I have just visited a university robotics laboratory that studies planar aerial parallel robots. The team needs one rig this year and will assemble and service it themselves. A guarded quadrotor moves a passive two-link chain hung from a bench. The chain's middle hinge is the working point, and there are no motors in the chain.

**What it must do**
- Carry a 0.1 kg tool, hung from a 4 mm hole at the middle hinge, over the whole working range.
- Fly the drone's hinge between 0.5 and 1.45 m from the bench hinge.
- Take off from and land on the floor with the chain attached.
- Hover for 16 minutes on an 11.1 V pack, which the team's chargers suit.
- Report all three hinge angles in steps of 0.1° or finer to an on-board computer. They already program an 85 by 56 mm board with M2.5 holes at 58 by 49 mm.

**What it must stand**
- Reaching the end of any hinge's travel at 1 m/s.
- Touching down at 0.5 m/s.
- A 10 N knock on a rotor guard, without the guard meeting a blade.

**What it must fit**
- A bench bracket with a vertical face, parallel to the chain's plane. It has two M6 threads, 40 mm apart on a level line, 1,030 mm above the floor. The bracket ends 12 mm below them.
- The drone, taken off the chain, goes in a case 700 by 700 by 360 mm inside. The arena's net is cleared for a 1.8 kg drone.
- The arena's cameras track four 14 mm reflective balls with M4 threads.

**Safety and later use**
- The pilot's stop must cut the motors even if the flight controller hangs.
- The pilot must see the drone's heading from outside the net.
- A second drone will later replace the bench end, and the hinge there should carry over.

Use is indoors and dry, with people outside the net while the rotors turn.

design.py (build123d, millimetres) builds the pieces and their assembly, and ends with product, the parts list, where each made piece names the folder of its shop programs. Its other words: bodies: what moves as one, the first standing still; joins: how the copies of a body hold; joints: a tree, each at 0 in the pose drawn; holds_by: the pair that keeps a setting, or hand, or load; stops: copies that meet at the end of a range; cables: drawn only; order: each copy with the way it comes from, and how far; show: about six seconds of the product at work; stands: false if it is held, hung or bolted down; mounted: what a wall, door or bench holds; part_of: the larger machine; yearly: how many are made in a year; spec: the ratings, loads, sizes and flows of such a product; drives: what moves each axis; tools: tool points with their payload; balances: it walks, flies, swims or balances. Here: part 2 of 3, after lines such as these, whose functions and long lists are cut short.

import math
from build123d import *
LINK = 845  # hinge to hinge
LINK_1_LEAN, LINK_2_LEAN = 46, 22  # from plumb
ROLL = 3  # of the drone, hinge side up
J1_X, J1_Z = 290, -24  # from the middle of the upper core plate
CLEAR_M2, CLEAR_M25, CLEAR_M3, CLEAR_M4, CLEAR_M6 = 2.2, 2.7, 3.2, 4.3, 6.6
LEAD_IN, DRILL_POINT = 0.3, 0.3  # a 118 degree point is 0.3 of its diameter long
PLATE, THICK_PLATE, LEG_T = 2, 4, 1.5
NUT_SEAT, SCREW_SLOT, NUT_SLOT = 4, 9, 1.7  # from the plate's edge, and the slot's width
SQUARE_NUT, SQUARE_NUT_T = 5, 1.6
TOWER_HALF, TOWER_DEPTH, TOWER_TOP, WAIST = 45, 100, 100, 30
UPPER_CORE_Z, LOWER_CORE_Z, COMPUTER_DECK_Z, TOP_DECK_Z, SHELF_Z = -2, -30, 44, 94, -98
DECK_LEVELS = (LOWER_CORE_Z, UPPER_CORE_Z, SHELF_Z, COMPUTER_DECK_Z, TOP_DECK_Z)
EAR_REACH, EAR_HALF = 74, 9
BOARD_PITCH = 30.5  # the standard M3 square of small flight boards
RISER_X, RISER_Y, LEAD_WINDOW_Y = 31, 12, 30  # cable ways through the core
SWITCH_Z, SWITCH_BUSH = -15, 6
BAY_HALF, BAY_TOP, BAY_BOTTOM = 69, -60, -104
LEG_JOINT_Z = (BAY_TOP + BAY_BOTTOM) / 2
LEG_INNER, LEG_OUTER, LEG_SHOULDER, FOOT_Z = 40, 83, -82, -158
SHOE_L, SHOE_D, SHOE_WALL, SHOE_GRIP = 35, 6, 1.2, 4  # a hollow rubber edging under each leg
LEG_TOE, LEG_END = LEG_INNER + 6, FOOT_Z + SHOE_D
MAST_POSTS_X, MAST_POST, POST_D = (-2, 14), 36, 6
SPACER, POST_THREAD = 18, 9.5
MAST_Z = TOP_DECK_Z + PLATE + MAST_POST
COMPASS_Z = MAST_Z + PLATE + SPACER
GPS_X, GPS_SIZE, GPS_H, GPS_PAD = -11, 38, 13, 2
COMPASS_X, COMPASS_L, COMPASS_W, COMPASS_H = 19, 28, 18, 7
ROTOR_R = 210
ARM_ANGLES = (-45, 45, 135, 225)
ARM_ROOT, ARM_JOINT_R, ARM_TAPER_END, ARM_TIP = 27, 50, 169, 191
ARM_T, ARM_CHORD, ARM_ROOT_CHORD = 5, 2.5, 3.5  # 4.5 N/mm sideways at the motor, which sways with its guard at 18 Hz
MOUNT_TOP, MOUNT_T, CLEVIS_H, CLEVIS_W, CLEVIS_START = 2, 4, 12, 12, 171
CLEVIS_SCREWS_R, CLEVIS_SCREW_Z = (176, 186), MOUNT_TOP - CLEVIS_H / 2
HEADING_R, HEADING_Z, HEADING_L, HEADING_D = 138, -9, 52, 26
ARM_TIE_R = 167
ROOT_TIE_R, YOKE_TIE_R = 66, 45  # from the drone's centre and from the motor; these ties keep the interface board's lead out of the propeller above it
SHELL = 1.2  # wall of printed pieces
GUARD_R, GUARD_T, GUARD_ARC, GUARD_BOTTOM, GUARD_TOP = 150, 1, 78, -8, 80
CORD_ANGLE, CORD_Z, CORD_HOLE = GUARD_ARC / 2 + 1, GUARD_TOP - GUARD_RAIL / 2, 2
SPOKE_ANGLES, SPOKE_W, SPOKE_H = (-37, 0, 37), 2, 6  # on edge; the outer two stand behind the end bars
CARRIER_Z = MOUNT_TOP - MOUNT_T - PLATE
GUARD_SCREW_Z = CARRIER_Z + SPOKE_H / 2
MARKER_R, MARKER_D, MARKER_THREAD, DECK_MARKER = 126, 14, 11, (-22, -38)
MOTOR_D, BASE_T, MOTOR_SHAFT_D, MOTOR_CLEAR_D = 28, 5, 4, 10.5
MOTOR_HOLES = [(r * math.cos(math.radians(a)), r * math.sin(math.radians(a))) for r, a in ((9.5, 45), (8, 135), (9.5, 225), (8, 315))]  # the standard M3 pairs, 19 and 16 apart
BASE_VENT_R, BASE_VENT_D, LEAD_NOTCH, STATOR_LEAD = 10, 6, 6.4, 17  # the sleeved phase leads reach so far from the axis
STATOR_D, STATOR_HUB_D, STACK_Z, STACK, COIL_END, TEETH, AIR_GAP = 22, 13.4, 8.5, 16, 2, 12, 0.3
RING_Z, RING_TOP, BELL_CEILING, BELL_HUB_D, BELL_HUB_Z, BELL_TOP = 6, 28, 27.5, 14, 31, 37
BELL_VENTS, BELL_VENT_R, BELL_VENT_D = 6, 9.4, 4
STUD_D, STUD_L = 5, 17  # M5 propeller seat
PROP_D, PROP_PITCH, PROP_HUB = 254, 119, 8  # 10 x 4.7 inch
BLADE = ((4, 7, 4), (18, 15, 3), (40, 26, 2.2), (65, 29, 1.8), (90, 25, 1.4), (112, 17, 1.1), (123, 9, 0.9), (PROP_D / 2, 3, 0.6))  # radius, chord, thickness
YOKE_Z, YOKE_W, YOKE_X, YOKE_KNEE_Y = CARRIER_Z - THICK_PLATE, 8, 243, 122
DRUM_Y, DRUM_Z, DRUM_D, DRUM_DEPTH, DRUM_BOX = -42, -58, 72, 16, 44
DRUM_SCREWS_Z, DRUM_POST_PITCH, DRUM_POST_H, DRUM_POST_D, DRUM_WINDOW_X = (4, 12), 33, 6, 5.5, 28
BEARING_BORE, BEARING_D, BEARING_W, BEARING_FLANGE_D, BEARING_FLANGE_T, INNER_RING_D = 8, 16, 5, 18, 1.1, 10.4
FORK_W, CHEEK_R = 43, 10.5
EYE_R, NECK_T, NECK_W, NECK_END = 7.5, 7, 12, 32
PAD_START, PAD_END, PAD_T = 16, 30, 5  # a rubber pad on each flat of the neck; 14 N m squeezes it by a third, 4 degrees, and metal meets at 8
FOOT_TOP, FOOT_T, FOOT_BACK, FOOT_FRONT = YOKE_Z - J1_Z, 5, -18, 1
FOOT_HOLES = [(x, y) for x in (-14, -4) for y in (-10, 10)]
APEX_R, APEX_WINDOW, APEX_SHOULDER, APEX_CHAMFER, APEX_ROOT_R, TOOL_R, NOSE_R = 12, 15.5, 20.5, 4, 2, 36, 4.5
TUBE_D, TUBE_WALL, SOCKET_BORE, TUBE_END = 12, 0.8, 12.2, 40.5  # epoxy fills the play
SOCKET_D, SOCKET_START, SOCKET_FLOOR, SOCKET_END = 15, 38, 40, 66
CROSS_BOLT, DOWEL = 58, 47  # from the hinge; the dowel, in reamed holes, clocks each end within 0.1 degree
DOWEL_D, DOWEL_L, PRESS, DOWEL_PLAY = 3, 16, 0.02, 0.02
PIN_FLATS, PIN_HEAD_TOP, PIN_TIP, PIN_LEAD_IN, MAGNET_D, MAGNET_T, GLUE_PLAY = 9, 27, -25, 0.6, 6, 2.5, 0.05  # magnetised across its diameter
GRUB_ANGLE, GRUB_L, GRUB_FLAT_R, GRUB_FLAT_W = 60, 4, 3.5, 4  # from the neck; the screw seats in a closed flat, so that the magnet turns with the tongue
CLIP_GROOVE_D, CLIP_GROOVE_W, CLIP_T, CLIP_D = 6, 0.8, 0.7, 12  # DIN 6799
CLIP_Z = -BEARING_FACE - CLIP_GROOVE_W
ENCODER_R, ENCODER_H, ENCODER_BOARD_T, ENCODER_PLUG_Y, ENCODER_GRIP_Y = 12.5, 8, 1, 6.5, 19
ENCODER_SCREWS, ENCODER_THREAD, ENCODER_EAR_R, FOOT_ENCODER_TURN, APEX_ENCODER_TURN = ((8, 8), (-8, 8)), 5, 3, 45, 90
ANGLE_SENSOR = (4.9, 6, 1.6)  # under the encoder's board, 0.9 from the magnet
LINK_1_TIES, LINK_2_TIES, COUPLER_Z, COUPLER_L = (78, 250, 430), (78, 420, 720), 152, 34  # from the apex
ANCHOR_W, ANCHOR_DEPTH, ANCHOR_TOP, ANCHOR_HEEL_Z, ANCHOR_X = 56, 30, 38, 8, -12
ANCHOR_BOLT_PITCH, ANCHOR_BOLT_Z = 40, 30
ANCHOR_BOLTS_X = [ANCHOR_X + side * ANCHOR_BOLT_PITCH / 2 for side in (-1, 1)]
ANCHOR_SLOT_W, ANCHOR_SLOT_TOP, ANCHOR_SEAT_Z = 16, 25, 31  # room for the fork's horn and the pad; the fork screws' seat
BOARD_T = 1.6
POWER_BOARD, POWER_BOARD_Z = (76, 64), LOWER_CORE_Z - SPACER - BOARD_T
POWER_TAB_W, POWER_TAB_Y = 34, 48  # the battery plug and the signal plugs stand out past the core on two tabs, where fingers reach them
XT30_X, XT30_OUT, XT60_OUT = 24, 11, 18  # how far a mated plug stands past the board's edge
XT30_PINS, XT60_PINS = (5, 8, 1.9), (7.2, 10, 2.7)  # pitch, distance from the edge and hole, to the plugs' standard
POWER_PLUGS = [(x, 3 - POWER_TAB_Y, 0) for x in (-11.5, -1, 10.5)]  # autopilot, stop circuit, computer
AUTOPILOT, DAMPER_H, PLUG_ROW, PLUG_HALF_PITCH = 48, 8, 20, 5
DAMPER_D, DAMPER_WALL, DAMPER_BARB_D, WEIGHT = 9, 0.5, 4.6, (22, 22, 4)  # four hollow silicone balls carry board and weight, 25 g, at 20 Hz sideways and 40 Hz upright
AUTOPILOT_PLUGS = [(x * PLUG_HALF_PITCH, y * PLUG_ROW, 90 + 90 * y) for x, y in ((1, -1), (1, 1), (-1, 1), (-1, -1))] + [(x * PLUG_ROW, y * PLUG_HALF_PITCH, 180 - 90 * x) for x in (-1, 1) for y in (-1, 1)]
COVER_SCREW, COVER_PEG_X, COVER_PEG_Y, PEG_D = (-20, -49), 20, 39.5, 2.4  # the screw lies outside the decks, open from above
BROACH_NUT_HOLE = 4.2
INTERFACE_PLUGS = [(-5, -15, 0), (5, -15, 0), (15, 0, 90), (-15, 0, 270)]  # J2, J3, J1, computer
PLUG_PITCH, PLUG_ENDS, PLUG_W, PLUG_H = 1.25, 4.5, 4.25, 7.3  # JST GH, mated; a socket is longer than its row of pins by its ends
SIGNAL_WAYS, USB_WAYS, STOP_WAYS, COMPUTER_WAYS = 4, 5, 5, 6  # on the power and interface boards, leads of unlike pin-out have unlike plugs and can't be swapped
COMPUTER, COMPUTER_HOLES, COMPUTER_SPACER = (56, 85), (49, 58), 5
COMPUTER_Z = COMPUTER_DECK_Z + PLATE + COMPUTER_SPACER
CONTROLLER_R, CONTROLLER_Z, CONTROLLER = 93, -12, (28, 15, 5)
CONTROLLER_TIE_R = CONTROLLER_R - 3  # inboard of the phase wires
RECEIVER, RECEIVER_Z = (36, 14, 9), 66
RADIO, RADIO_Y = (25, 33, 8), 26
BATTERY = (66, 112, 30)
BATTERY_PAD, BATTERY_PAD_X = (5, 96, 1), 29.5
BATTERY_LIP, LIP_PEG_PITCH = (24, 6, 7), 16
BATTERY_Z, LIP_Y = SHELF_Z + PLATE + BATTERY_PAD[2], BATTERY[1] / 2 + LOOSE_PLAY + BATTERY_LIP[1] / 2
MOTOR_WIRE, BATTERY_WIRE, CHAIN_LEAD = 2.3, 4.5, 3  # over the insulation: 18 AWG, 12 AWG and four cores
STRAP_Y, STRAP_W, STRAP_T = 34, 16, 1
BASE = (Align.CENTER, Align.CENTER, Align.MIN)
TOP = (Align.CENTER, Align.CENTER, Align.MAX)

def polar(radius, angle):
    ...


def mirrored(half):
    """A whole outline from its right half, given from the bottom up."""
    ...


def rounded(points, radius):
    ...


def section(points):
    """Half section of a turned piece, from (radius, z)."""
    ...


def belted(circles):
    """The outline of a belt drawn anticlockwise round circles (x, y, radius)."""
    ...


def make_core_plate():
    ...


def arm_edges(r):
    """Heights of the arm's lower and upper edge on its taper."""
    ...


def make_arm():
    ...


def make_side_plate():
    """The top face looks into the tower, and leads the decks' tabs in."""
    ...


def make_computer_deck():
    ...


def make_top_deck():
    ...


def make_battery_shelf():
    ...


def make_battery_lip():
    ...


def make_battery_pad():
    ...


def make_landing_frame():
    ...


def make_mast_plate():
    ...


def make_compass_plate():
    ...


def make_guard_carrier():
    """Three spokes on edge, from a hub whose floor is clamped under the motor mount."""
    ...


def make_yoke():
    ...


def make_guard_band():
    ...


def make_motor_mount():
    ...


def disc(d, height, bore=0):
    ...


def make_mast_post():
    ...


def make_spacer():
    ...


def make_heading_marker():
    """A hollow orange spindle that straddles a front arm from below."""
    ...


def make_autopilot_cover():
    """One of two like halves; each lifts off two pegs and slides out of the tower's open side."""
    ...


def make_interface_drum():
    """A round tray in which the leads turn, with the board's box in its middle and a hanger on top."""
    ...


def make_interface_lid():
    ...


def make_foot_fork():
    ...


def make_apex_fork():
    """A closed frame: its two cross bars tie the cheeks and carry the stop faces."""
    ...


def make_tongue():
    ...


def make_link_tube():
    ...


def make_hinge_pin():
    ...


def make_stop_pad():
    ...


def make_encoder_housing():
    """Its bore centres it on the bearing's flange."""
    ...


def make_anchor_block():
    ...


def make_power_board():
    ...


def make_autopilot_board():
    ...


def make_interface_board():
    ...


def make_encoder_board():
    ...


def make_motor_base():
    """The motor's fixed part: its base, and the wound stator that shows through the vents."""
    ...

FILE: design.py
def make_motor_bell():
    """The motor's turning part, balanced as sold: bell, magnets, propeller stud, and the shaft with its retainer."""
    shaft, rim, hub, stud, magnets, tip = MOTOR_SHAFT_D / 2, MOTOR_D / 2, BELL_HUB_D / 2, STUD_D / 2, STATOR_D / 2 + AIR_GAP, BELL_TOP + STUD_L
    with BuildPart() as part:
        revolve(section([(0, -2), (shaft, -2), (shaft, -0.7), (3.5, -0.7), (3.5, -0.1), (shaft, -0.1), (shaft, BELL_CEILING), (rim - 1, BELL_CEILING), (rim - 1, STACK_Z + STACK), (magnets, STACK_Z + STACK), (magnets, STACK_Z),
                         (rim - 1, STACK_Z), (rim - 1, RING_Z), (rim, RING_Z), (rim, RING_TOP + 1), (hub, BELL_HUB_Z), (hub, BELL_TOP - LEAD_IN), (hub - LEAD_IN, BELL_TOP), (stud, BELL_TOP), (stud, tip - 0.6), (stud - 0.6, tip), (0, tip)]), Axis.Z)
        with Locations((0, 0, BELL_CEILING)):
            with PolarLocations(BELL_VENT_R, BELL_VENTS, 180 / BELL_VENTS):
                Cylinder(BELL_VENT_D / 2, BELL_HUB_Z - BELL_CEILING, align=BASE, mode=Mode.SUBTRACT)
    return part.part


def make_right_propeller():
    """It lifts when it turns clockwise, seen from above."""
    with BuildPart() as blade:
        for radius, chord, thickness in BLADE:
            pitch = min(math.degrees(math.atan(PROP_PITCH / (2 * math.pi * radius))), 28)
            with BuildSketch(Plane.YZ.offset(radius)):
                Ellipse(chord / 2, thickness / 2, rotation=-pitch)
        loft()
    with BuildPart() as part:
        Cylinder(BELL_HUB_D / 2, PROP_HUB, align=BASE, rotation=(0, 0, 90))
        with Locations((0, 0, PROP_HUB / 2)):
            with PolarLocations(0, 2):
                add(blade.part)
        Hole(STUD_D / 2 + 0.05)
    return part.part


def make_left_propeller():
    with BuildPart() as part:
        add(make_right_propeller())
        mirror(about=Plane.XZ, mode=Mode.REPLACE)
    return part.part


def make_bearing_outer_ring():
    """The flange stands on z = 0; the shields are drawn with this ring."""
    r, flange, low, shield = BEARING_D / 2, BEARING_FLANGE_D / 2, BEARING_FLANGE_T - BEARING_W, INNER_RING_D / 2 + 0.1
    with BuildPart() as part:
        revolve(section([(shield, low + 0.3), (r - 1, low + 0.3), (r - 1, low), (r, low), (r, 0), (flange, 0), (flange, BEARING_FLANGE_T), (r - 1, BEARING_FLANGE_T), (r - 1, BEARING_FLANGE_T - 0.3), (shield, BEARING_FLANGE_T - 0.3)]), Axis.Z)
    return part.part


def make_bearing_inner_ring():
    with BuildPart() as part:
        with Locations((0, 0, BEARING_FLANGE_T)):
            Cylinder(INNER_RING_D / 2, BEARING_W, align=TOP)
        Hole(BEARING_BORE / 2)
    return part.part


def block(length, width, height, radius):
    with BuildPart() as part:
        with BuildSketch():
            RectangleRounded(length, width, radius)
        extrude(amount=height)
        fillet(part.edges().group_by(Axis.Z)[-1], min(radius, height) / 2)
    return part.part


def make_battery():
    with BuildPart() as part:
        with BuildSketch(Plane.XZ):
            RectangleRounded(BATTERY[0], BATTERY[2], 3, align=(Align.CENTER, Align.MIN))
        extrude(amount=BATTERY[1] / 2, both=True)
    return part.part


def make_battery_strap():
    height = BATTERY_Z + BATTERY[2] - SHELF_Z
    with BuildPart() as part:
        with BuildSketch(Plane.XZ):
            with Locations((0, height / 2)):
                RectangleRounded(BATTERY[0] + 2 * STRAP_T, height + 2 * STRAP_T, 1.5)
                Rectangle(BATTERY[0], height, mode=Mode.SUBTRACT)
        extrude(amount=STRAP_W / 2, both=True)
    return part.part


def make_computer():
    width, depth = COMPUTER
    with BuildPart() as part:
        with BuildSketch():
            RectangleRounded(width, depth, 3)
            with GridLocations(*COMPUTER_HOLES, 2, 2):
                Circle(CLEAR_M25 / 2, mode=Mode.SUBTRACT)
        extrude(amount=BOARD_T)
        with Locations((0, 0, BOARD_T)):
            Box(36, 44, 4, align=BASE)
            with GridLocations(4.25, 0, 9, 1):
                Box(1.2, 44, 16, align=BASE)
            with GridLocations(20, depth - 14, 2, 2):
                Box(14, 14, 8, align=BASE)
            with Locations((width / 2 - 3.5, RISER_Y), (width / 2 - 3.5, -RISER_Y)):
                Box(7, 9, 5, align=BASE)
    return part.part


def make_gps_pad():
    with BuildPart() as part:
        Box(GPS_SIZE - 6, GPS_SIZE - 6, GPS_PAD, align=BASE)
        with Locations((MAST_POSTS_X[0] - GPS_X, 0)):
            Hole(4)
    return part.part


def make_marker():
    with BuildPart() as part:
        Cylinder(3.5, 6, align=BASE)
        with Locations((0, 0, MARKER_D / 2 + 2)):
            Sphere(MARKER_D / 2)
        Cylinder(4 / 2, MARKER_THREAD, align=BASE, mode=Mode.SUBTRACT)
    return part.part


def make_damper():
    """A hollow ball between two collars; its barbed necks are pulled through the core plate and the board."""
    neck, barb, collar, bore, middle, top = CLEAR_M3 / 2, DAMPER_BARB_D / 2, 2.8, 0.8, DAMPER_H / 2, DAMPER_H + BOARD_T
    with BuildPart() as part:
        with BuildSketch(Plane.XZ):
            with BuildLine():
                Polyline((collar, DAMPER_H - 1), (collar, DAMPER_H), (neck, DAMPER_H), (neck, top), (barb, top), (neck - 0.3, top + 1.5), (bore, top + 1.5), (bore, DAMPER_H - 1), (collar - 2 * DAMPER_WALL, DAMPER_H - 1))
                ThreePointArc((collar - 2 * DAMPER_WALL, DAMPER_H - 1), (DAMPER_D / 2 - DAMPER_WALL, middle), (collar - 2 * DAMPER_WALL, 1))
                Polyline((collar - 2 * DAMPER_WALL, 1), (bore, 1), (bore, -PLATE - 1.5), (neck - 0.3, -PLATE - 1.5), (barb, -PLATE), (neck, -PLATE), (neck, 0), (collar, 0), (collar, 1))
                ThreePointArc((collar, 1), (DAMPER_D / 2, middle), (collar, DAMPER_H - 1))
            make_face()
        revolve(axis=Axis.Z)
    return part.part


def make_landing_shoe():
    """It runs along x; the leg's edge stands on z = 0."""
    with BuildPart() as part:
        with BuildSketch(Plane.YZ):
            with Locations((0, -SHOE_D / 2)):
                Circle(SHOE_D / 2)
                Rectangle(LEG_T + 2, SHOE_D / 2 + SHOE_GRIP, align=(Align.CENTER, Align.MIN))
                Circle(SHOE_D / 2 - SHOE_WALL, mode=Mode.SUBTRACT)
            Rectangle(LEG_T, SHOE_GRIP, align=(Align.CENTER, Align.MIN), mode=Mode.SUBTRACT)
        extrude(amount=SHOE_L / 2, both=True)
    return part.part


def make_broaching_nut():
    """The knurled shank stands up from z = 0."""
    with BuildPart() as part:
        Cylinder(5.6 / 2, 1.5, align=TOP)
        Cylinder((BROACH_NUT_HOLE + 0.1) / 2, 1.5, align=BASE)
        Hole(2.5 / 2)
    return part.part


def make_computer_spacer():
    with BuildPart() as part:
        Cylinder(2.5, COMPUTER_SPACER, align=BASE)
        Hole(CLEAR_M25 / 2)
    return part.part


def socket_length(ways):
    return (ways - 1) * PLUG_PITCH + PLUG_ENDS


def make_signal_plug():
    length = socket_length(SIGNAL_WAYS)
    with BuildPart() as part:
        Box(length, PLUG_W, PLUG_W, align=BASE)
        Box(length - 2, PLUG_W - 1.2, PLUG_H, align=BASE)
        with Locations((0, -1.5, PLUG_W)):
            Box(3, 1.2, 2.4, align=BASE)
    return part.part


def make_side_plug(ways=SIGNAL_WAYS):
    """The lead leaves toward -y."""
    length = socket_length(ways)
    with BuildPart() as part:
        with Locations((0, (PLUG_H - PLUG_W) / 2)):
            Box(length, PLUG_W, PLUG_W, align=BASE)
        with Locations((0, 0, 0.6)):
            Box(length - 2, PLUG_H, PLUG_W - 1.2, align=BASE)
    return part.part


def power_plug(width, height, pins, outside):
    """A mated XT pair on a board's edge, keyed by its two bevels; the leads leave toward +y."""
    (pitch, inset, hole), bevel = pins, height / 3
    inside = inset + 2
    with BuildPart() as part:
        with BuildSketch(Plane.XZ.offset(inside)):
            Polygon((-width / 2, 0), (width / 2 - bevel, 0), (width / 2, bevel), (width / 2, height - bevel), (width / 2 - bevel, height), (-width / 2, height), align=None)
        extrude(amount=inside + outside, dir=(0, 1, 0))
        with Locations((0, outside / 2, height)):
            with GridLocations(0, 2, 1, 3):
                Box(width / 2, 0.8, 0.8, mode=Mode.SUBTRACT)
        with Locations(*[(side * pitch / 2, -inset) for side in (-1, 1)]):
            Cylinder(hole / 2 - 0.15, BOARD_T + 1, align=TOP)
    return part.part


def make_cut_switch():
    """The panel's outer face lies at z = 0."""
    with BuildPart() as part:
        with Locations((0, 0, -PLATE)):
            Box(13, 8, 10, align=TOP)
            with GridLocations(4.6, 0, 3, 1):
                Box(0.8, 0.8, 16, align=TOP)
            Cylinder(SWITCH_BUSH / 2, 7, align=BASE)
            Cone(1.2, 1.6, 16, align=BASE)
    return part.part


def tie(inside, head):
    """A cable tie drawn tight round an outline, with its head at a point on it."""
    with BuildPart() as part:
        with BuildSketch():
            add(inside)
            offset(amount=0.8)
            with Locations(head):
                Rectangle(4, 4)
            add(inside, mode=Mode.SUBTRACT)
        extrude(amount=1.25, both=True)
    return part.part


def make_link_tie():
    r, lead = TUBE_D / 2, CHAIN_LEAD / 2
    return tie(belted([(0, 0, r), *[(-r - lead, side * lead, lead + 0.1) for side in (1, -1)]]), (-r - CHAIN_LEAD - 1, 0))


def make_arm_tie():
    low, half = arm_edges(ARM_TIE_R - 1.25)[0], ARM_T / 2
    return tie(rounded(mirrored([(half + 0.3, low), (half + 0.3, MOUNT_TOP - 3), (6, MOUNT_TOP + 1.5), (4, MOUNT_TOP + 5.4)]), 0.3), (0, low - 1))


def make_controller_tie():
    """Round both chords of the arm and the controller, which it presses onto the strut between them."""
    low, high = arm_edges(CONTROLLER_TIE_R - 1.25)[0], arm_edges(CONTROLLER_TIE_R + 1.25)[1]
    half, face = ARM_T / 2 + 0.3, ARM_T / 2 + CONTROLLER[2]
    over = [(face, CONTROLLER_Z + side * CONTROLLER[1] / 2) for side in (-1, 1)]
    return tie(rounded([(-half, low), (half, low), *over, (half, high), (-half, high)], 0.3), (0, low - 1))


def make_root_tie():
    """Through the arm's outer window, round the upper core plate's ear and the lead that lies on it."""
    low, half = UPPER_CORE_Z - ARM_ROOT_CHORD, EAR_HALF + 0.3
    return tie(rounded(mirrored([(ARM_T / 2 + 0.3, low), (half, UPPER_CORE_Z - 0.2), (half, 0.2), (CHAIN_LEAD / 2, CHAIN_LEAD + 0.2)]), 0.3), (0, low - 1))


def make_yoke_tie():
    half = YOKE_W / 2 + 0.3
    return tie(rounded(mirrored([(half, 0), (half, THICK_PLATE), (CHAIN_LEAD / 2, THICK_PLATE + CHAIN_LEAD + 0.2)]), 0.3), (0, -1))


def make_cable_coupler():
    with BuildPart() as part:
        with BuildSketch():
            with Locations((-TUBE_D / 2 - 2.5, 0)):
                RectangleRounded(8, 8, 1.5)
            Circle(TUBE_D / 2 + 0.05, mode=Mode.SUBTRACT)
        extrude(amount=COUPLER_L / 2, both=True)
    return part.part


# Standard parts
def screw(d, length, head_d, head_h, key, edge):
    with BuildPart() as part:
        Cylinder(head_d / 2, head_h, align=BASE)
        fillet(part.edges().group_by(Axis.Z)[-1], edge)
        Cylinder(d / 2, length, align=TOP)
        with BuildSketch(Plane.XY.offset(head_h)):
            RegularPolygon(key / 2, 6, major_radius=False)
        extrude(amount=-0.55 * head_h, mode=Mode.SUBTRACT)
    return part.part


def button_screw(d, length):
    head_d, head_h, key = {2.5: (4.7, 1.4, 1.5), 3: (5.7, 1.65, 2), 4: (7.6, 2.2, 2.5), 6: (10.5, 3.3, 4)}[d]
    return screw(d, length, head_d, head_h, key, 0.85 * head_h)


def cap_screw(d, length):
    head_d, key = {2: (3.8, 1.5), 3: (5.5, 2.5)}[d]
    return screw(d, length, head_d, d, key, 0.2)


def tapping_screw(d, length):
    head_d, head_h = {2.2: (4.2, 1.8), 2.9: (5.5, 2.4)}[d]
    with BuildPart() as part:
        revolve(section([(0, -length), (0.2, -length), (d / 2, 0.8 * d - length), (d / 2, 0), (head_d / 2, 0), (head_d / 2, 0.6 * head_h), (head_d / 3, head_h), (0, head_h)]), Axis.Z)
        with Locations((0, 0, head_h), Pos(0, 0, head_h) * Rot(0, 0, 90)):
            Box(d, d / 4, head_h, mode=Mode.SUBTRACT)
    return part.part


def nut(d, locking=False):
    flats, height, lock_height = {2.5: (5, 2, 2.75), 3: (5.5, 2.4, 4), 5: (8, 4.7, 6.2), 6: (10, 3.2, 0)}[d]
    with BuildPart() as part:
        with BuildSketch():
            RegularPolygon(flats / 2, 6, major_radius=False)
        extrude(amount=height)
        if locking:
            Cylinder(0.45 * flats, lock_height, align=BASE)
        Hole(d / 2)
    return part.part


def make_square_nut():
    with BuildPart() as part:
        Box(SQUARE_NUT, SQUARE_NUT, SQUARE_NUT_T, align=BASE)
        Hole(2.5 / 2)
    return part.part


def make_grub_screw():
    with BuildPart() as part:
        Cylinder(3 / 2, GRUB_L, align=TOP)
        chamfer(part.edges().group_by(Axis.Z)[0], 0.35)
        with BuildSketch():
            RegularPolygon(0.75, 6, major_radius=False)
        extrude(amount=-1.5, mode=Mode.SUBTRACT)
    return part.part


def make_dowel():
    with BuildPart() as part:
        Cylinder(DOWEL_D / 2, DOWEL_L, align=BASE)
        chamfer(part.edges().filter_by(GeomType.CIRCLE), LEAD_IN)
    return part.part


def make_circlip():
    with BuildPart() as part:
        with BuildSketch():
            Circle(CLIP_D / 2)
            Circle(CLIP_GROOVE_D / 2, mode=Mode.SUBTRACT)
            Rectangle(CLIP_D, 5.3, align=(Align.MIN, Align.CENTER), mode=Mode.SUBTRACT)
        extrude(amount=CLIP_T)
    return part.part


# Where everything stands. Arms count anticlockwise from the front right; hinges are J1, J2, J3.
FLIP, UPRIGHT = Rot(180, 0, 0), Rot(90, 0, 0)
APEX = Vector(0, 0, TOOL_R * math.cos(math.radians(LINK_1_LEAN)) + NOSE_R)
LINK_1, LINK_2 = Pos(APEX) * Rot(0, -LINK_1_LEAN, 0), Pos(APEX) * Rot(0, LINK_2_LEAN, 0)
FORK_1 = Pos((LINK_1 * Pos(0, 0, LINK)).position) * Rot(0, -ROLL, 0)
DRONE = FORK_1 * Pos(-J1_X, 0, -J1_Z)
FORK_2 = Pos((LINK_2 * Pos(0, 0, LINK)).position) * Rot(0, 0, 180)
FORKS = [FORK_1, FORK_2, LINK_1]
HINGES = [*[fork * UPRIGHT * Rot(0, 0, FOOT_ENCODER_TURN) for fork in FORKS[:2]], LINK_1 * UPRIGHT * FLIP * Rot(0, 0, APEX_ENCODER_TURN)]  # z runs along the pin, toward the encoder
TONGUES = [LINK_1 * Pos(0, 0, LINK) * FLIP, LINK_2 * Pos(0, 0, LINK) * Rot(0, 180, 0), LINK_2]  # +x looks toward the outer stop
PINS = [tongue * Rot(0, GRUB_ANGLE - 90, 0) * UPRIGHT * FLIP for tongue in TONGUES]  # +x looks toward the grub screw
PADS = [tongue * Pos(side * NECK_T / 2, 0, (PAD_START + PAD_END) / 2) * Rot(0, 90 * side, 0) for tongue in TONGUES for side in (1, -1)]
BOLTS, DOWELS = [[end * Pos(0, 0, z) * UPRIGHT for end in (LINK_1, *TONGUES)] for z in (CROSS_BOLT, DOWEL)]
ENCODERS = [hinge * Pos(0, 0, FORK_W / 2 + ENCODER_H + ENCODER_BOARD_T) for hinge in HINGES]
ARMS = [DRONE * Rot(0, 0, angle) for angle in ARM_ANGLES]
ARM_SIDES = (-1, 1, -1, 1)  # the face of each arm that carries its controller
ROTORS = [arm * Pos(ROTOR_R, 0, 0) for arm in ARMS]
MOTORS = [rotor * Pos(0, 0, MOUNT_TOP) for rotor in ROTORS]
BEARINGS = [hinge * side * Pos(0, 0, FORK_W / 2) for hinge in HINGES for side in (Pos(), FLIP)]
DRUM = DRONE * Pos(YOKE_X, DRUM_Y, DRUM_Z) * UPRIGHT
YOKE_HUB = Vector(*polar(ROTOR_R, ARM_ANGLES[0]), YOKE_Z)
YOKE_TIE = DRONE * Plane(YOKE_HUB, x_dir=Vector(YOKE_X, -YOKE_KNEE_Y, YOKE_Z) - YOKE_HUB, z_dir=(0, 0, 1)).location * Pos(YOKE_TIE_R, 0)  # x runs along the yoke's front leg
POWER_TOP = DRONE * Pos(0, 0, POWER_BOARD_Z + BOARD_T)
AUTOPILOT_TOP = DRONE * Pos(0, 0, DAMPER_H + BOARD_T)
CORNERS = ((1, -1), (1, 1), (-1, 1), (-1, -1))
BOARD_POSTS = [DRONE * Pos(x * BOARD_PITCH / 2, y * BOARD_PITCH / 2) for x, y in CORNERS]
COMPUTER_POSTS = [DRONE * Pos(x * COMPUTER_HOLES[0] / 2, y * COMPUTER_HOLES[1] / 2, COMPUTER_DECK_Z) for x, y in CORNERS]
MARKERS = [(ROTORS[k] * Pos(MARKER_R, 0, CARRIER_Z), SPOKE_H) for k in (0, 2, 3)] + [(DRONE * Pos(*DECK_MARKER, TOP_DECK_Z), PLATE)]  # the screw's seat, and the thickness above it
COVER_SCREWS = [DRONE * Rot(0, 0, turn) * Pos(*COVER_SCREW) for turn in (0, 180)]
LIPS = [DRONE * Pos(0, side * LIP_Y, SHELF_Z) for side in (-1, 1)]
XT30S = [POWER_TOP * Pos(x * XT30_X, y * POWER_BOARD[1] / 2) * Rot(0, 0, 90 - 90 * y) for x, y in CORNERS]
XT60 = POWER_TOP * Pos(0, POWER_TAB_Y)
AUTOPILOT_SOCKET, STOP_SOCKET, COMPUTER_SOCKET = [POWER_TOP * Pos(x, y) * Rot(0, 0, turn) for x, y, turn in POWER_PLUGS]
*ENCODER_SOCKETS, USB_SOCKET = [DRUM * Pos(x, y, DRUM_POST_H + BOARD_T) * Rot(0, 0, turn) for x, y, turn in INTERFACE_PLUGS]
SWITCH = DRONE * Plane((-TOWER_HALF - PLATE, 0, SWITCH_Z), x_dir=(0, 1, 0), z_dir=(-1, 0, 0)).location
# Screwed plate joints: the origin lies on the plate's edge, z points out of it and y is its normal
ARM_JOINTS = [arm * Pos(ARM_JOINT_R, 0, z) * side for z, side in ((LOWER_CORE_Z + PLATE, FLIP), (UPPER_CORE_Z, Pos())) for arm in ARMS]
DECK_JOINTS = [DRONE * Rot(0, 0, turn) * Pos(TOWER_HALF, 0, z + PLATE / 2) * Plane.YZ.location for z in DECK_LEVELS for turn in (0, 180)]
LEG_JOINTS = [DRONE * Plane((x * (TOWER_HALF + PLATE / 2), y * BAY_HALF, LEG_JOINT_Z), x_dir=(0, 0, x * y), z_dir=(0, y, 0)).location for x, y in CORNERS]
GUARD_JOINTS = [rotor * Rot(0, 0, a) * Pos(GUARD_R, 0, GUARD_SCREW_Z) * Plane.YZ.location for rotor in ROTORS for a in SPOKE_ANGLES]
NUT_DOWN = Pos(0, 0, -NUT_SEAT - SQUARE_NUT_T)

if __name__ == "__main__":
    core_plate, side_plate, landing_frame, arm_web, motor_mount = make_core_plate(), make_side_plate(), make_landing_frame(), make_arm(), make_motor_mount()
    guard_carrier, guard_band, heading_marker, marker = make_guard_carrier(), make_guard_band(), make_heading_marker(), make_marker()
    motor_base, motor_bell, left_propeller, right_propeller = make_motor_base(), make_motor_bell(), make_left_propeller(), make_right_propeller()
    outer_ring, inner_ring, circlip, grub_screw, dowel = make_bearing_outer_ring(), make_bearing_inner_ring(), make_circlip(), make_grub_screw(), make_dowel()
    foot_fork, tongue, link_tube, hinge_pin, stop_pad = make_foot_fork(), make_tongue(), make_link_tube(), make_hinge_pin(), make_stop_pad()
    encoder_housing, encoder_board, signal_plug, side_plug = make_encoder_housing(), make_encoder_board(), make_signal_plug(), make_side_plug()
    spacer, mast_post, damper, computer_spacer, strap = make_spacer(), make_mast_post(), make_damper(), make_computer_spacer(), make_battery_strap()
    cover, broaching_nut, shoe, battery_lip, battery_pad = make_autopilot_cover(), make_broaching_nut(), make_landing_shoe(), make_battery_lip(), make_battery_pad()
    controller, xt30, arm_tie, link_tie = block(*CONTROLLER, 2), power_plug(10.2, 5.2, XT30_PINS, XT30_OUT), make_arm_tie(), make_link_tie()
    magnet, propeller_washer, controller_tie = disc(MAGNET_D, MAGNET_T), disc(10, 1, 5.3), make_controller_tie()
    angle_sensor = block(*ANGLE_SENSOR, 0.3)
    m25 = {length: button_screw(2.5, length) for length in (8, 10, 12)}
    m3 = {length: button_screw(3, length) for length in (8, 10, 14, 20, 25, 30)}
    m4x12, m6x40, m2x12, m3x20_cap = button_screw(4, 12), button_screw(6, 40), cap_screw(2, 12), cap_screw(3, 20)
    lip_screw, lid_screw, hanger_screw = tapping_screw(2.2, 6.5), tapping_screw(2.2, 16), tapping_screw(2.9, 13)
    square_nut, m25_nut, m3_nut, m3_locknut, m5_locknut = make_square_nut(), nut(2.5), nut(3), nut(3, True), nut(5, True)

    assembly = Compound(children=[
        FORK_2 * make_anchor_block(),  # Anchor block-1
        *[FORK_2 * Pos(x, ANCHOR_DEPTH / 2, ANCHOR_BOLT_Z) * UPRIGHT * FLIP * m6x40 for x in ANCHOR_BOLTS_X],  # Bench screw
        *[FORK_2 * Pos(x, y, ANCHOR_SEAT_Z) * m3x20_cap for x, y in FOOT_HOLES],  # Anchor screw
        *[fork * foot_fork for fork in FORKS[:2]],  # Foot fork
        LINK_1 * make_apex_fork(),  # Apex fork-1
        *[place * tongue for place in TONGUES],  # Tongue
        *[link * link_tube for link in (LINK_1, LINK_2)],  # Link tube
        *[place * Pos(0, 0, -DOWEL_L / 2) * dowel for place in DOWELS],  # Link dowel
        *[bolt * Pos(0, 0, SOCKET_D / 2) * m3[20] for bolt in BOLTS],  # Cross bolt
        *[bolt * FLIP * Pos(0, 0, SOCKET_D / 2) * m3_locknut for bolt in BOLTS],  # Cross bolt nut
        *[seat * outer_ring for seat in BEARINGS],  # Bearing outer ring
        *[seat * inner_ring for seat in BEARINGS],  # Bearing inner ring
        *[pin * hinge_pin for pin in PINS],  # Hinge pin
        *[pin * Pos(0, 0, CLIP_Z) * circlip for pin in PINS],  # Circlip
        *[pin * Pos(GRUB_FLAT_R + GRUB_L, 0) * Rot(0, 90, 0) * grub_screw for pin in PINS],  # Grub screw
        *[place * stop_pad for place in PADS],  # Stop pad
        *[hinge * Pos(0, 0, PIN_HEAD_TOP - MAGNET_T) * magnet for hinge in HINGES],  # Encoder magnet
        *[hinge * Pos(0, 0, FORK_W / 2) * encoder_housing for hinge in HINGES],  # Encoder housing
        *[encoder * Pos(0, 0, -ENCODER_BOARD_T) * encoder_board for encoder in ENCODERS],  # Encoder board
        *[encoder * Pos(0, 0, -ENCODER_BOARD_T) * FLIP * angle_sensor for encoder in ENCODERS],  # Angle sensor
        *[encoder * Pos(*place) * m2x12 for encoder in ENCODERS for place in ENCODER_SCREWS],  # Encoder screw
        *[encoder * Pos(0, -ENCODER_PLUG_Y) * side_plug for encoder in ENCODERS],  # Side plug
        *[link * Pos(0, 0, z) * link_tie for link, ties in ((LINK_1, LINK_1_TIES), (LINK_2, LINK_2_TIES)) for z in ties],  # Link tie
        LINK_2 * Pos(0, 0, COUPLER_Z) * make_cable_coupler(),  # Cable coupler-1

        DRONE * Pos(0, 0, YOKE_Z) * make_yoke(),  # Yoke-1
        *[FORK_1 * Pos(x, y, FOOT_TOP + THICK_PLATE) * m3[10] for x, y in FOOT_HOLES],  # Fork screw
        DRUM * make_interface_drum(),  # Interface drum-1
        DRUM * Pos(0, 0, DRUM_POST_H) * make_interface_board(),  # Interface board-1
        *[place * side_plug for place in ENCODER_SOCKETS],  # Side plug
        USB_SOCKET * make_side_plug(USB_WAYS),  # USB plug-1
        DRUM * Pos(0, 0, DRUM_DEPTH) * make_interface_lid(),  # Interface lid-1
        *[DRUM * Pos(x * DRUM_POST_PITCH / 2, y * DRUM_POST_PITCH / 2, DRUM_DEPTH + SHELL) * lid_screw for x, y in CORNERS],  # Lid screw
        *[DRONE * Pos(YOKE_X, DRUM_Y - z, CARRIER_Z) * hanger_screw for z in DRUM_SCREWS_Z],  # Hanger screw

        *[DRONE * Pos(0, 0, z) * core_plate for z in (LOWER_CORE_Z, UPPER_CORE_Z)],  # Core plate
        *[arm * Pos(0, ARM_T / 2) * UPRIGHT * arm_web for arm in ARMS],  # Arm
        *[DRONE * Rot(0, 0, turn) * Pos(-TOWER_HALF - PLATE, 0) * Plane.YZ.location * side_plate for turn in (180, 0)],  # Side plate
        DRONE * Pos(0, 0, SHELF_Z) * make_battery_shelf(),  # Battery shelf-1
        DRONE * Pos(0, 0, COMPUTER_DECK_Z) * make_computer_deck(),  # Computer deck-1
        DRONE * Pos(0, 0, TOP_DECK_Z) * make_top_deck(),  # Top deck-1
        *[DRONE * Rot(0, 0, turn) * Pos(0, -BAY_HALF) * UPRIGHT * landing_frame for turn in (0, 180)],  # Landing frame
        *[DRONE * Pos(x * (LEG_TOE + LEG_OUTER) / 2, y * (BAY_HALF + LEG_T / 2), LEG_END) * shoe for x, y in CORNERS],  # Landing shoe
        *[joint * Pos(0, 0, PLATE) * m25[8] for joint in ARM_JOINTS],  # Arm screw
        *[joint * Pos(0, 0, PLATE) * m25[10] for joint in DECK_JOINTS],  # Deck screw
        *[joint * NUT_DOWN * square_nut for joint in DECK_JOINTS],  # Deck nut
        *[joint * Pos(0, 0, LEG_T) * m25[10] for joint in LEG_JOINTS],  # Leg screw
        *[joint * NUT_DOWN * square_nut for joint in LEG_JOINTS],  # Leg nut
        *[motor * motor_mount for motor in MOTORS],  # Motor mount
        *[arm * Pos(r, -CLEVIS_W / 2, CLEVIS_SCREW_Z) * UPRIGHT * m25[12] for arm in ARMS for r in CLEVIS_SCREWS_R],  # Mount screw
        *[ARMS[k] * Pos(HEADING_R, 0, HEADING_Z) * heading_marker for k in (0, 3)],  # Heading marker
        *[arm * Pos(ARM_TIE_R, 0) * Plane.YZ.location * arm_tie for arm in ARMS],  # Arm tie
        ARMS[0] * Pos(ROOT_TIE_R, 0) * Plane.YZ.location * make_root_tie(),  # Root tie-1
        YOKE_TIE * Plane.YZ.location * make_yoke_tie(),  # Yoke tie-1
        *[rotor * Pos(0, 0, CARRIER_Z) * guard_carrier for rotor in ROTORS],  # Guard carrier
        *[rotor * guard_band for rotor in ROTORS],  # Guard band
        *[joint * Pos(0, 0, GUARD_T) * m25[8] for joint in GUARD_JOINTS],  # Guard screw
        *[place * Pos(0, 0, thickness) * marker for place, thickness in MARKERS],  # Marker
        *[place * FLIP * m4x12 for place, _ in MARKERS],  # Marker screw

        *[motor * motor_base for motor in MOTORS],  # Motor base
        *[motor * motor_bell for motor in MOTORS],  # Motor bell
        *[rotor * Pos(*hole, YOKE_Z) * FLIP * m3[14] for rotor in ROTORS[:2] for hole in MOTOR_HOLES],  # Yoke screw
        *[rotor * Pos(*hole, CARRIER_Z) * FLIP * m3[10] for rotor in ROTORS[2:] for hole in MOTOR_HOLES],  # Motor screw
        *[motor * Pos(0, 0, BELL_TOP) * Rot(0, 0, 90) * left_propeller for motor in MOTORS[::2]],  # Left propeller
        *[motor * Pos(0, 0, BELL_TOP) * Rot(0, 0, 90) * right_propeller for motor in MOTORS[1::2]],  # Right propeller
        *[motor * Pos(0, 0, BELL_TOP + PROP_HUB) * propeller_washer for motor in MOTORS],  # Propeller washer
        *[motor * Pos(0, 0, BELL_TOP + PROP_HUB + 1) * m5_locknut for motor in MOTORS],  # Propeller nut
        *[arm * Pos(CONTROLLER_R, side * ARM_T / 2, CONTROLLER_Z) * Rot(-90 * side, 0, 0) * controller for arm, side in zip(ARMS, ARM_SIDES)],  # Motor controller
        *[arm * Pos(CONTROLLER_TIE_R, 0) * Rot(0, 0, 90 - 90 * side) * Plane.YZ.location * controller_tie for arm, side in zip(ARMS, ARM_SIDES)],  # Controller tie

        DRONE * Pos(0, 0, POWER_BOARD_Z) * make_power_board(),  # Power board-1

        *[post * Pos(0, 0, LOWER_CORE_Z - SPACER) * spacer for post in BOARD_POSTS],  # Spacer
        *[post * Pos(0, 0, LOWER_CORE_Z + PLATE) * m3[25] for post in BOARD_POSTS],  # Power board screw
        *[post * Pos(0, 0, POWER_BOARD_Z) * FLIP * m3_nut for post in BOARD_POSTS],  # Power board nut
        XT60 * power_plug(15.6, 8.2, XT60_PINS, XT60_OUT),  # Battery plug-1
        *[place * xt30 for place in XT30S],  # Controller plug
        AUTOPILOT_SOCKET * side_plug,  # Side plug-7
        STOP_SOCKET * make_side_plug(STOP_WAYS),  # Stop plug-1
        COMPUTER_SOCKET * make_side_plug(COMPUTER_WAYS),  # Computer plug-1
        SWITCH * make_cut_switch(),  # Motor cut switch-1
        SWITCH * nut(SWITCH_BUSH),  # Switch nut-1
        *[DRONE * Pos(side * BATTERY_PAD_X, 0, SHELF_Z + PLATE) * battery_pad for side in (-1, 1)],  # Battery pad
        *[place * Pos(0, 0, PLATE) * battery_lip for place in LIPS],  # Battery lip
        *[place * FLIP * lip_screw for place in LIPS],  # Lip screw
        DRONE * Pos(0, 0, BATTERY_Z) * make_battery(),  # Battery-1
        *[DRONE * Pos(0, side * STRAP_Y, SHELF_Z) * strap for side in (-1, 1)],  # Battery strap
        *[post * damper for post in BOARD_POSTS],  # Damper
        DRONE * Pos(0, 0, DAMPER_H) * make_autopilot_board(),  # Autopilot board-1
        DRONE * Pos(0, 0, DAMPER_H) * FLIP * block(*WEIGHT, 1),  # Autopilot weight-1
        *[AUTOPILOT_TOP * Pos(x, y) * Rot(0, 0, turn) * signal_plug for x, y, turn in AUTOPILOT_PLUGS],  # Signal plug
        *[DRONE * Rot(0, 0, turn) * cover for turn in (0, 180)],  # Autopilot cover
        *[place * Pos(0, 0, PLATE) * m25[8] for place in COVER_SCREWS],  # Cover screw
        *[place * Pos(0, 0, UPPER_CORE_Z) * broaching_nut for place in COVER_SCREWS],  # Cover nut
        DRONE * Pos(0, 0, COMPUTER_Z) * make_computer(),  # Computer-1
        *[post * Pos(0, 0, PLATE) * computer_spacer for post in COMPUTER_POSTS],  # Computer spacer
        *[post * Pos(0, 0, PLATE + COMPUTER_SPACER + BOARD_T) * m25[12] for post in COMPUTER_POSTS],  # Computer screw
        *[post * FLIP * m25_nut for post in COMPUTER_POSTS],  # Computer nut
        DRONE * Pos(TOWER_HALF + PLATE, 0, RECEIVER_Z) * Plane.YZ.location * block(*RECEIVER, 2),  # Pilot receiver-1
        DRONE * Pos(0, RADIO_Y, TOP_DECK_Z) * FLIP * block(*RADIO, 2),  # Data radio-1
        *[DRONE * Pos(x, 0, TOP_DECK_Z + PLATE) * mast_post for x in MAST_POSTS_X],  # Mast post
        *[DRONE * Pos(x, 0, TOP_DECK_Z) * FLIP * m3[8] for x in MAST_POSTS_X],  # Mast screw
        DRONE * Pos(0, 0, MAST_Z) * make_mast_plate(),  # Mast plate-1
        DRONE * Pos(MAST_POSTS_X[0], 0, MAST_Z + PLATE) * m3[8],  # Mast screw-3
        DRONE * Pos(GPS_X, 0, MAST_Z + PLATE) * make_gps_pad(),  # GPS pad-1
        DRONE * Pos(GPS_X, 0, MAST_Z + PLATE + GPS_PAD) * block(GPS_SIZE, GPS_SIZE, GPS_H, 9),  # GPS receiver-1
        DRONE * Pos(MAST_POSTS_X[1], 0, MAST_Z + PLATE) * spacer,  # Spacer-5
        DRONE * Pos(MAST_POSTS_X[1], 0, COMPASS_Z) * make_compass_plate(),  # Compass plate-1
        DRONE * Pos(MAST_POSTS_X[1], 0, COMPASS_Z + PLATE) * m3[30],  # Compass screw-1
        DRONE * Pos(MAST_POSTS_X[1] + COMPASS_X, 0, COMPASS_Z + PLATE) * block(COMPASS_L, COMPASS_W, COMPASS_H, 4),  # Compass-1
    ])


X, Y, Z = Vector(1, 0, 0), Vector(0, 1, 0), Vector(0, 0, 1)


def spot(place, *point):
    return list((place * Pos(*point or (0, 0, 0))).position)


def way(place, direction):
    return list((Vector(spot(place, *direction)) - place.position).normalized())


def copies(name, count, first=1):
    return [f"{name}-{first + k}" for k in range(count)]


def made(name, material, finish):
    return {name: {"folder": name.lower().replace(" ", "_"), "material": material, "finish": finish}}


def bought(names, what, finish="steel", **more):
    return {name: {"bought": what, "finish": finish, **more} for name in names.split(", ")}


def thread(male, d, pitch, start, end, at=(0, 0)):
    return {"male": male, "d": d, "pitch": pitch, "from": [*at, start], "to": [*at, end]}


def bearing(k):
    return [f"Bearing outer ring-{k}", f"Bearing inner ring-{k}"]


def fork_side(n):
    """What is fixed to the fork of hinge n."""
    return [*copies("Bearing outer ring", 2, 2 * n - 1), *copies("Encoder screw", 2, 2 * n - 1), f"Encoder housing-{n}", f"Encoder board-{n}", f"Angle sensor-{n}", f"Side plug-{n}"]


def pads(n):
    """The outer and the inner stop pad of hinge n."""
    return copies("Stop pad", 2, 2 * n - 1)


def tongue_side(n):
    """What turns with the tongue of hinge n."""
    return [*[f"{name}-{n}" for name in ("Tongue", "Hinge pin", "Circlip", "Grub screw", "Encoder magnet")], *pads(n), *copies("Bearing inner ring", 2, 2 * n - 1)]


def propeller_of(n):
    return f"{'Left' if n % 2 else 'Right'} propeller-{(n + 1) // 2}"


def rotor(n):
    return [f"{name}-{n}" for name in ("Motor bell", "Propeller washer", "Propeller nut")] + [propeller_of(n)]


def put(names, place=None, direction=Z, travel=30):
    """A step of assembly: the copies come from that direction of the place's own axes."""
    names = [names] if isinstance(names, str) else names
    return {"put": names, "from": way(place, direction), "travel": travel} if place else {"put": names}


def each(name, places, direction, travel=20, first=1):
    return [put(f"{name}-{first + k}", place, direction, travel) for k, place in enumerate(places)]


def group(name, steps, place, direction, travel=40):
    return [{"group": name, "steps": steps}, put("@" + name, place, direction, travel)]


def fit_bearings(n):
    return [put(bearing(2 * n - 1), HINGES[n - 1]), put(bearing(2 * n), HINGES[n - 1], -Z)]


def pin_hinge(n):
    hinge, pin = HINGES[n - 1], PINS[n - 1]
    return [*group(f"pin {n}", [put(f"Hinge pin-{n}"), put(f"Encoder magnet-{n}", hinge)], hinge, Z, 60), put(f"Circlip-{n}", pin, -X), put(f"Grub screw-{n}", pin, X), put(f"Encoder housing-{n}", hinge),
            *group(f"encoder {n}", [put(f"Encoder board-{n}"), put(f"Angle sensor-{n}", hinge, -Z), put(f"Side plug-{n}", hinge)], hinge, Z), put(copies("Encoder screw", 2, 2 * n - 1), hinge)]


def finish_link(link, tongues):
    """Dowels and bolts go in while the epoxy is wet; then the pads and the cable ties."""
    first = 2 * link - 1
    bolts, dowels = BOLTS[first - 1:first + 1], DOWELS[first - 1:first + 1]
    return [*each("Link dowel", dowels, Z, 30, first), *each("Cross bolt", bolts, Z, 30, first), *each("Cross bolt nut", bolts, -Z, 20, first),
            *[step for n in tongues for step in each("Stop pad", PADS[2 * n - 2:2 * n], Z, 20, 2 * n - 1)], {"put": copies("Link tie", 3, 3 * link - 2), "in_place": "tied"}]


DECKS = ("Core plate-1", "Core plate-2", "Battery shelf-1", "Computer deck-1", "Top deck-1")
ON_POWER_BOARD = ["Battery plug-1", *copies("Controller plug", 4), "Side plug-7", "Stop plug-1", "Computer plug-1"]
ON_INTERFACE_BOARD = [*copies("Side plug", 3, 4), "USB plug-1"]


def deck(k):
    """A deck, with its two nuts bonded in on the bench."""
    return [put(DECKS[k]), put(copies("Deck nut", 2, 2 * k + 1), DRONE, Z, 10)]


def build_drone():
    up, down = dict(place=DRONE, direction=Z), dict(place=DRONE, direction=-Z)
    power = [put("Power board-1"), put(ON_POWER_BOARD, **up)]
    autopilot = [put("Autopilot board-1"), put(copies("Signal plug", 8), **up), put("Autopilot weight-1", **down)]
    upper_core = [*deck(1), put(copies("Cover nut", 2), **down), put(copies("Damper", 4), **up), *group("autopilot", autopilot, DRONE, Z)]
    shelf = [*deck(2), put([*copies("Battery pad", 2), *copies("Battery lip", 2)], **up), put(copies("Lip screw", 2), **down)]
    computer = [*deck(3), put(copies("Computer spacer", 4), **up), put("Computer-1", **up), put(copies("Computer screw", 4), **up), put(copies("Computer nut", 4), **down)]
    mast = [*deck(4), put([*copies("Mast post", 2), "Marker-4"], **up), put([*copies("Mast screw", 2), "Marker screw-4", "Data radio-1"], **down), put("Mast plate-1", **up), put(["Mast screw-3", "Spacer-5"], **up),
            put("GPS pad-1", **up), put("GPS receiver-1", **up), put("Compass plate-1", **up), put("Compass screw-1", DRONE, Z, 40), put("Compass-1", **up)]
    left_side = [put("Side plate-2"), put(copies("Leg nut", 2, 3), DRONE, X, 10), put("Motor cut switch-1", SWITCH, -Z), put("Switch nut-1", SWITCH)]
    right_side = [put("Side plate-1"), put(copies("Leg nut", 2), DRONE, X, 10), put("Pilot receiver-1", DRONE, X)]
    hung = [step for k, name, steps in ((2, "shelf", shelf), (3, "computer", computer), (4, "mast", mast)) for step in (*group(name, steps, DRONE, X), put(f"Deck screw-{2 * k + 2}", DRONE, -X))]
    interface = [put("Interface drum-1"), *group("interface board", [put("Interface board-1"), put(ON_INTERFACE_BOARD, DRUM)], DRUM, Z), put("Interface lid-1", DRUM), put(copies("Lid screw", 4), DRUM)]
    yoke = [put("Yoke-1"), *group("J1 fork", [put("Foot fork-1"), *fit_bearings(1)], DRONE, -Z), put(copies("Fork screw", 4), **up), *group("interface", interface, DRONE, -Z), put(copies("Hanger screw", 2), **up)]
    return [
        *deck(0), put(copies("Arm", 4), **up), put(copies("Arm screw", 4), **down),
        put(copies("Power board screw", 4), **up), put(copies("Spacer", 4), **down), *group("power board", power, DRONE, -Z), put(copies("Power board nut", 4), **down),
        *group("upper core", upper_core, DRONE, Z), put(copies("Arm screw", 4, 5), **up),
        *group("left side", left_side, DRONE, -X), put(["Deck screw-2", "Deck screw-4"], DRONE, -X), *hung,
        *group("right side", right_side, DRONE, X), put([f"Deck screw-{2 * k + 1}" for k in range(len(DECKS))], DRONE, X),
        put("Landing frame-1", DRONE, -Y), put("Landing frame-2", DRONE, Y), *each("Leg screw", LEG_JOINTS, Z), put(copies("Landing shoe", 4), **down),
        *each("Motor mount", ARMS, X), *each("Mount screw", [arm for arm in ARMS for _ in CLEVIS_SCREWS_R], -Y), *[put([f"Motor base-{n}", f"Motor bell-{n}"], **up) for n in (1, 2, 3, 4)],
        put(copies("Guard carrier", 4), **down), put(copies("Motor screw", 8), **down), *group("yoke", yoke, DRONE, -Z), put(copies("Yoke screw", 8), **down),
        *[put(f"Motor controller-{k + 1}", ARMS[k], side * Y, 15) for k, side in enumerate(ARM_SIDES)], put(copies("Heading marker", 2), **down), {"put": [*copies("Controller tie", 4), *copies("Arm tie", 4), "Root tie-1", "Yoke tie-1"], "in_place": "tied"},
        # The covers close the autopilot once all its leads are plugged in
        *[{"put": [f"Autopilot cover-{k + 1}"], "path": [[(PLATE + 0.5) * v for v in way(DRONE, Z)], [60 * v for v in way(DRONE, side * Y)]]} for k, side in enumerate((-1, 1))], put(copies("Cover screw", 2), **up),
        put(copies("Marker", 3), **up), put(copies("Marker screw", 3), **down), *each("Guard band", ROTORS, X), *each("Guard screw", GUARD_JOINTS, Z),
        put([propeller_of(n) for n in (1, 2, 3, 4)], **up), put(copies("Propeller washer", 4), **up), put(copies("Propeller nut", 4), **up),
        {"put": ["Battery-1"], "path": [[BATTERY_LIP[2] * v for v in way(DRONE, Z)], [-140 * v for v in way(DRONE, Y)]]}, {"put": copies("Battery strap", 2), "in_place": "threaded"},
    ]


def on(body, place, *points):
    """Points (x, y, z, heading) of a cable, in a place's own axes."""
    return [[body, spot(place, x, y, z), way(place, heading)] for x, y, z, heading in points]


def cable(d, colour, *runs):
    return {"d": d, "finish": f"{colour} rubber", "through": [point for run in runs for point in run]}


def arm_cables(k):
    """Supply, signal and phase wires of one motor, and the cord to the next guard."""
    arm, side, (x, y) = ARMS[k], ARM_SIDES[k], CORNERS[k]
    inner, face, top = CONTROLLER_R - CONTROLLER[0] / 2, side * (ARM_T + CONTROLLER[2]) / 2, CONTROLLER_Z + CONTROLLER[1] / 2
    plug_x, plug_y, _ = AUTOPILOT_PLUGS[k]
    supply = [cable(MOTOR_WIRE, "red" if pin == side else "black", on("drone", XT30S[k], (XT30_PINS[0] / 2 * pin * side, XT30_OUT, 2.6, Y)),
                    on("drone", arm, (62 + 2 * pin, side * (19 - 2 * pin), -31, Z), (inner, face, CONTROLLER_Z - 2 - 1.5 * pin, X))) for pin in (1, -1)]
    signal = cable(1.6, "white", on("drone", AUTOPILOT_TOP, (plug_x, plug_y, PLUG_H, Z), (plug_x, plug_y + 5.5 * y, PLUG_H + 5.5, y * Y), (plug_x, plug_y + 11 * y, PLUG_H, -Z), (plug_x + 2 * x, y * LEAD_WINDOW_Y, -11, -Z)),
                   on("drone", arm, (42, side * 12, -13, X), (inner, face, CONTROLLER_Z + 4, X)))
    bundle = [(-1, 0, MOUNT_TOP + 3.6), (0, -side * MOTOR_WIRE / 2, MOUNT_TOP + 1.6), (1, side * MOTOR_WIRE / 2, MOUNT_TOP + 1.6)]
    phases = [cable(MOTOR_WIRE, "black", on("drone", arm, (CONTROLLER_R + 5 + 4 * n, face, top, Z), (HEADING_R - HEADING_L / 2 + 5, y, z + 1, X), (ROTOR_R - STATOR_LEAD, y, z, X))) for n, y, z in bundle]
    along = Vector(*polar(1, 135), 0)
    cord = cable(1, "grey", on("drone", ROTORS[k], (*polar(GUARD_R + GUARD_T + 0.7, CORD_ANGLE), CORD_Z, along)), on("drone", ROTORS[(k + 1) % 4], (*polar(GUARD_R + GUARD_T + 0.7, -CORD_ANGLE), CORD_Z, Vector(-along.X, along.Y, 0))))
    return [*supply, signal, *phases, cord]


def from_power_board(k, across=0):
    """Out of a side plug, in a half turn round the lower core plate's edge, and in between the arms."""
    x, y, _ = POWER_PLUGS[k]
    low, high = POWER_BOARD_Z + BOARD_T + PLUG_W / 2, LOWER_CORE_Z + PLATE + 5
    return [(x + across, y - PLUG_H / 2, low, -Y), (x + across, y - PLUG_H / 2 - (high - low) / 2, (low + high) / 2, Z), (x + across, y - PLUG_H / 2, high, Y), (0.7 * x + across, -22, high, Y)]


def tower_cables():
    plug, between = DAMPER_H + BOARD_T + PLUG_H, LOWER_CORE_Z + PLATE + 5
    port, usb, side, end = COMPUTER_Z + BOARD_T + 2.5, COMPUTER_Z + BOARD_T + 4, COMPUTER[0] / 2, COMPUTER[1] / 2
    cell, gps, tied = BATTERY_Z + BATTERY[2] / 2, MAST_Z + PLATE + GPS_PAD + 3.5, CHAIN_LEAD / 2 + 0.1
    run = lambda d, colour, *points: cable(d, colour, on("drone", DRONE, *points))
    to_receiver = lambda y: [(TOWER_HALF, y, 27, X), (TOWER_HALF + 9, y, 36, Z), (TOWER_HALF + 6.5, y, RECEIVER_Z - RECEIVER[1] / 2, Z)]
    return [
        *[cable(BATTERY_WIRE, colour, on("drone", DRONE, (x, BATTERY[1] / 2, cell, Y), (x, POWER_TAB_Y + XT60_OUT, cell, Y), (x, POWER_TAB_Y + XT60_OUT + 19, cell + 19, Z)), on("drone", XT60, (x, XT60_OUT, 4.1, -Y)))
          for colour, x in (("red", XT60_PINS[0] / 2), ("black", -XT60_PINS[0] / 2))],
        *[run(1.2, "black", *from_power_board(1, across), (-18, lug - 1, between - 1, -X), (-RISER_X, lug, SWITCH_Z - 0.4, Z)) for across, lug in ((-2 * PLUG_PITCH, 0), (-PLUG_PITCH, 4.6))],
        run(1.8, "orange", *from_power_board(1, 1.5 * PLUG_PITCH), (12, -3, between + 5, (1, 0.2, 0.4)), (RISER_X + 1, -RISER_Y, -4, Z), (RISER_X + 3, -RISER_Y + 2, 16, (0.2, 0.1, 1)), *to_receiver(-8)),
        run(2, "red", *from_power_board(0), (-17, -8, between + 2, (-1, 0.1, 0.3)), (-RISER_X - 1, -RISER_Y, -4, Z), (-RISER_X - 1, -RISER_Y, plug, Z), (-PLUG_ROW - 6, -8.5, plug + 7, (12, 7, 0)), (-PLUG_ROW, -PLUG_HALF_PITCH, plug, -Z)),
        run(2.4, "red", *from_power_board(2), (16, 4, between, (1, 1, 0)), (RISER_X + 1, RISER_Y, -4, Z), (side + 9, RISER_Y, port - 9, Z), (side, RISER_Y, port, -X)),
        run(2, "grey", (PLUG_ROW, -PLUG_HALF_PITCH, plug, Z), (PLUG_ROW + 8, -8, plug + 8, (1, -0.4, 0.2)), (side + 9, -RISER_Y, 36, Z), (side + 9, -RISER_Y, port - 9, Z), (side, -RISER_Y, port, -X)),
        run(2, "black", (PLUG_ROW, PLUG_HALF_PITCH, plug, Z), (PLUG_ROW + 8, 6, plug + 8, X), *to_receiver(8)),
        run(2, "black", (-PLUG_ROW, PLUG_HALF_PITCH, plug, Z), (-PLUG_ROW - 7, 8, plug + 8, (-1, 0.5, 0.2)), (-34, 14, 35, Z), (-34, 14, TOP_DECK_Z + 4, Z), (GPS_X - GPS_SIZE / 2 - 8, 0, gps - 8, Z), (GPS_X - GPS_SIZE / 2, 0, gps, X)),
        run(1.6, "black", (MAST_POSTS_X[1] + COMPASS_X - 6, COMPASS_W / 2, COMPASS_Z + PLATE + 2.5, Y), (12, 29, gps + 8, (-1, 0, -0.6)), (GPS_X + 6, GPS_SIZE / 2, gps, -Y)),
        run(2, "black", (0, RADIO_Y + RADIO[1] / 2, TOP_DECK_Z - 3, Y), (5, end + 15, 74, -Z), (10, end, usb, -Y)),
        cable(CHAIN_LEAD, "black", on("drone", DRUM, (INTERFACE_PLUGS[3][0] - PLUG_H / 2, 0, DRUM_PLUG_Z, -X), (-DRUM_WINDOW_X, 9.5, DRUM_PLUG_Z, Y), (-26, 27, DRUM_PLUG_Z + 2, (0, 1, 0.3))),
              on("drone", DRONE, (216, -72, -13, (0, -1, 0.15)), (213, -112, 0, (-0.2, -1, 0.1))), on("drone", YOKE_TIE, (0, 0, THICK_PLATE + tied, -X)),
              on("drone", ARMS[0], (188, 13, 5, (-1, -0.7, 0)), (ARM_TIE_R, 3.9, MOUNT_TOP + 2.2, -X), (HEADING_R, 4.6, MOUNT_TOP + 2.8, -X), (112, 4.6, MOUNT_TOP + 2.2, -X), (ROOT_TIE_R, 0, tied, -X)),
              on("drone", DRONE, (28, -42, 17, (-0.6, -0.3, 1)), (10, -end - 12, usb - 8, (-0.1, 0.3, 1)), (10, -end, usb, Y))),
    ]


DRUM_PLUG_Z = DRUM_POST_H + BOARD_T + PLUG_W / 2
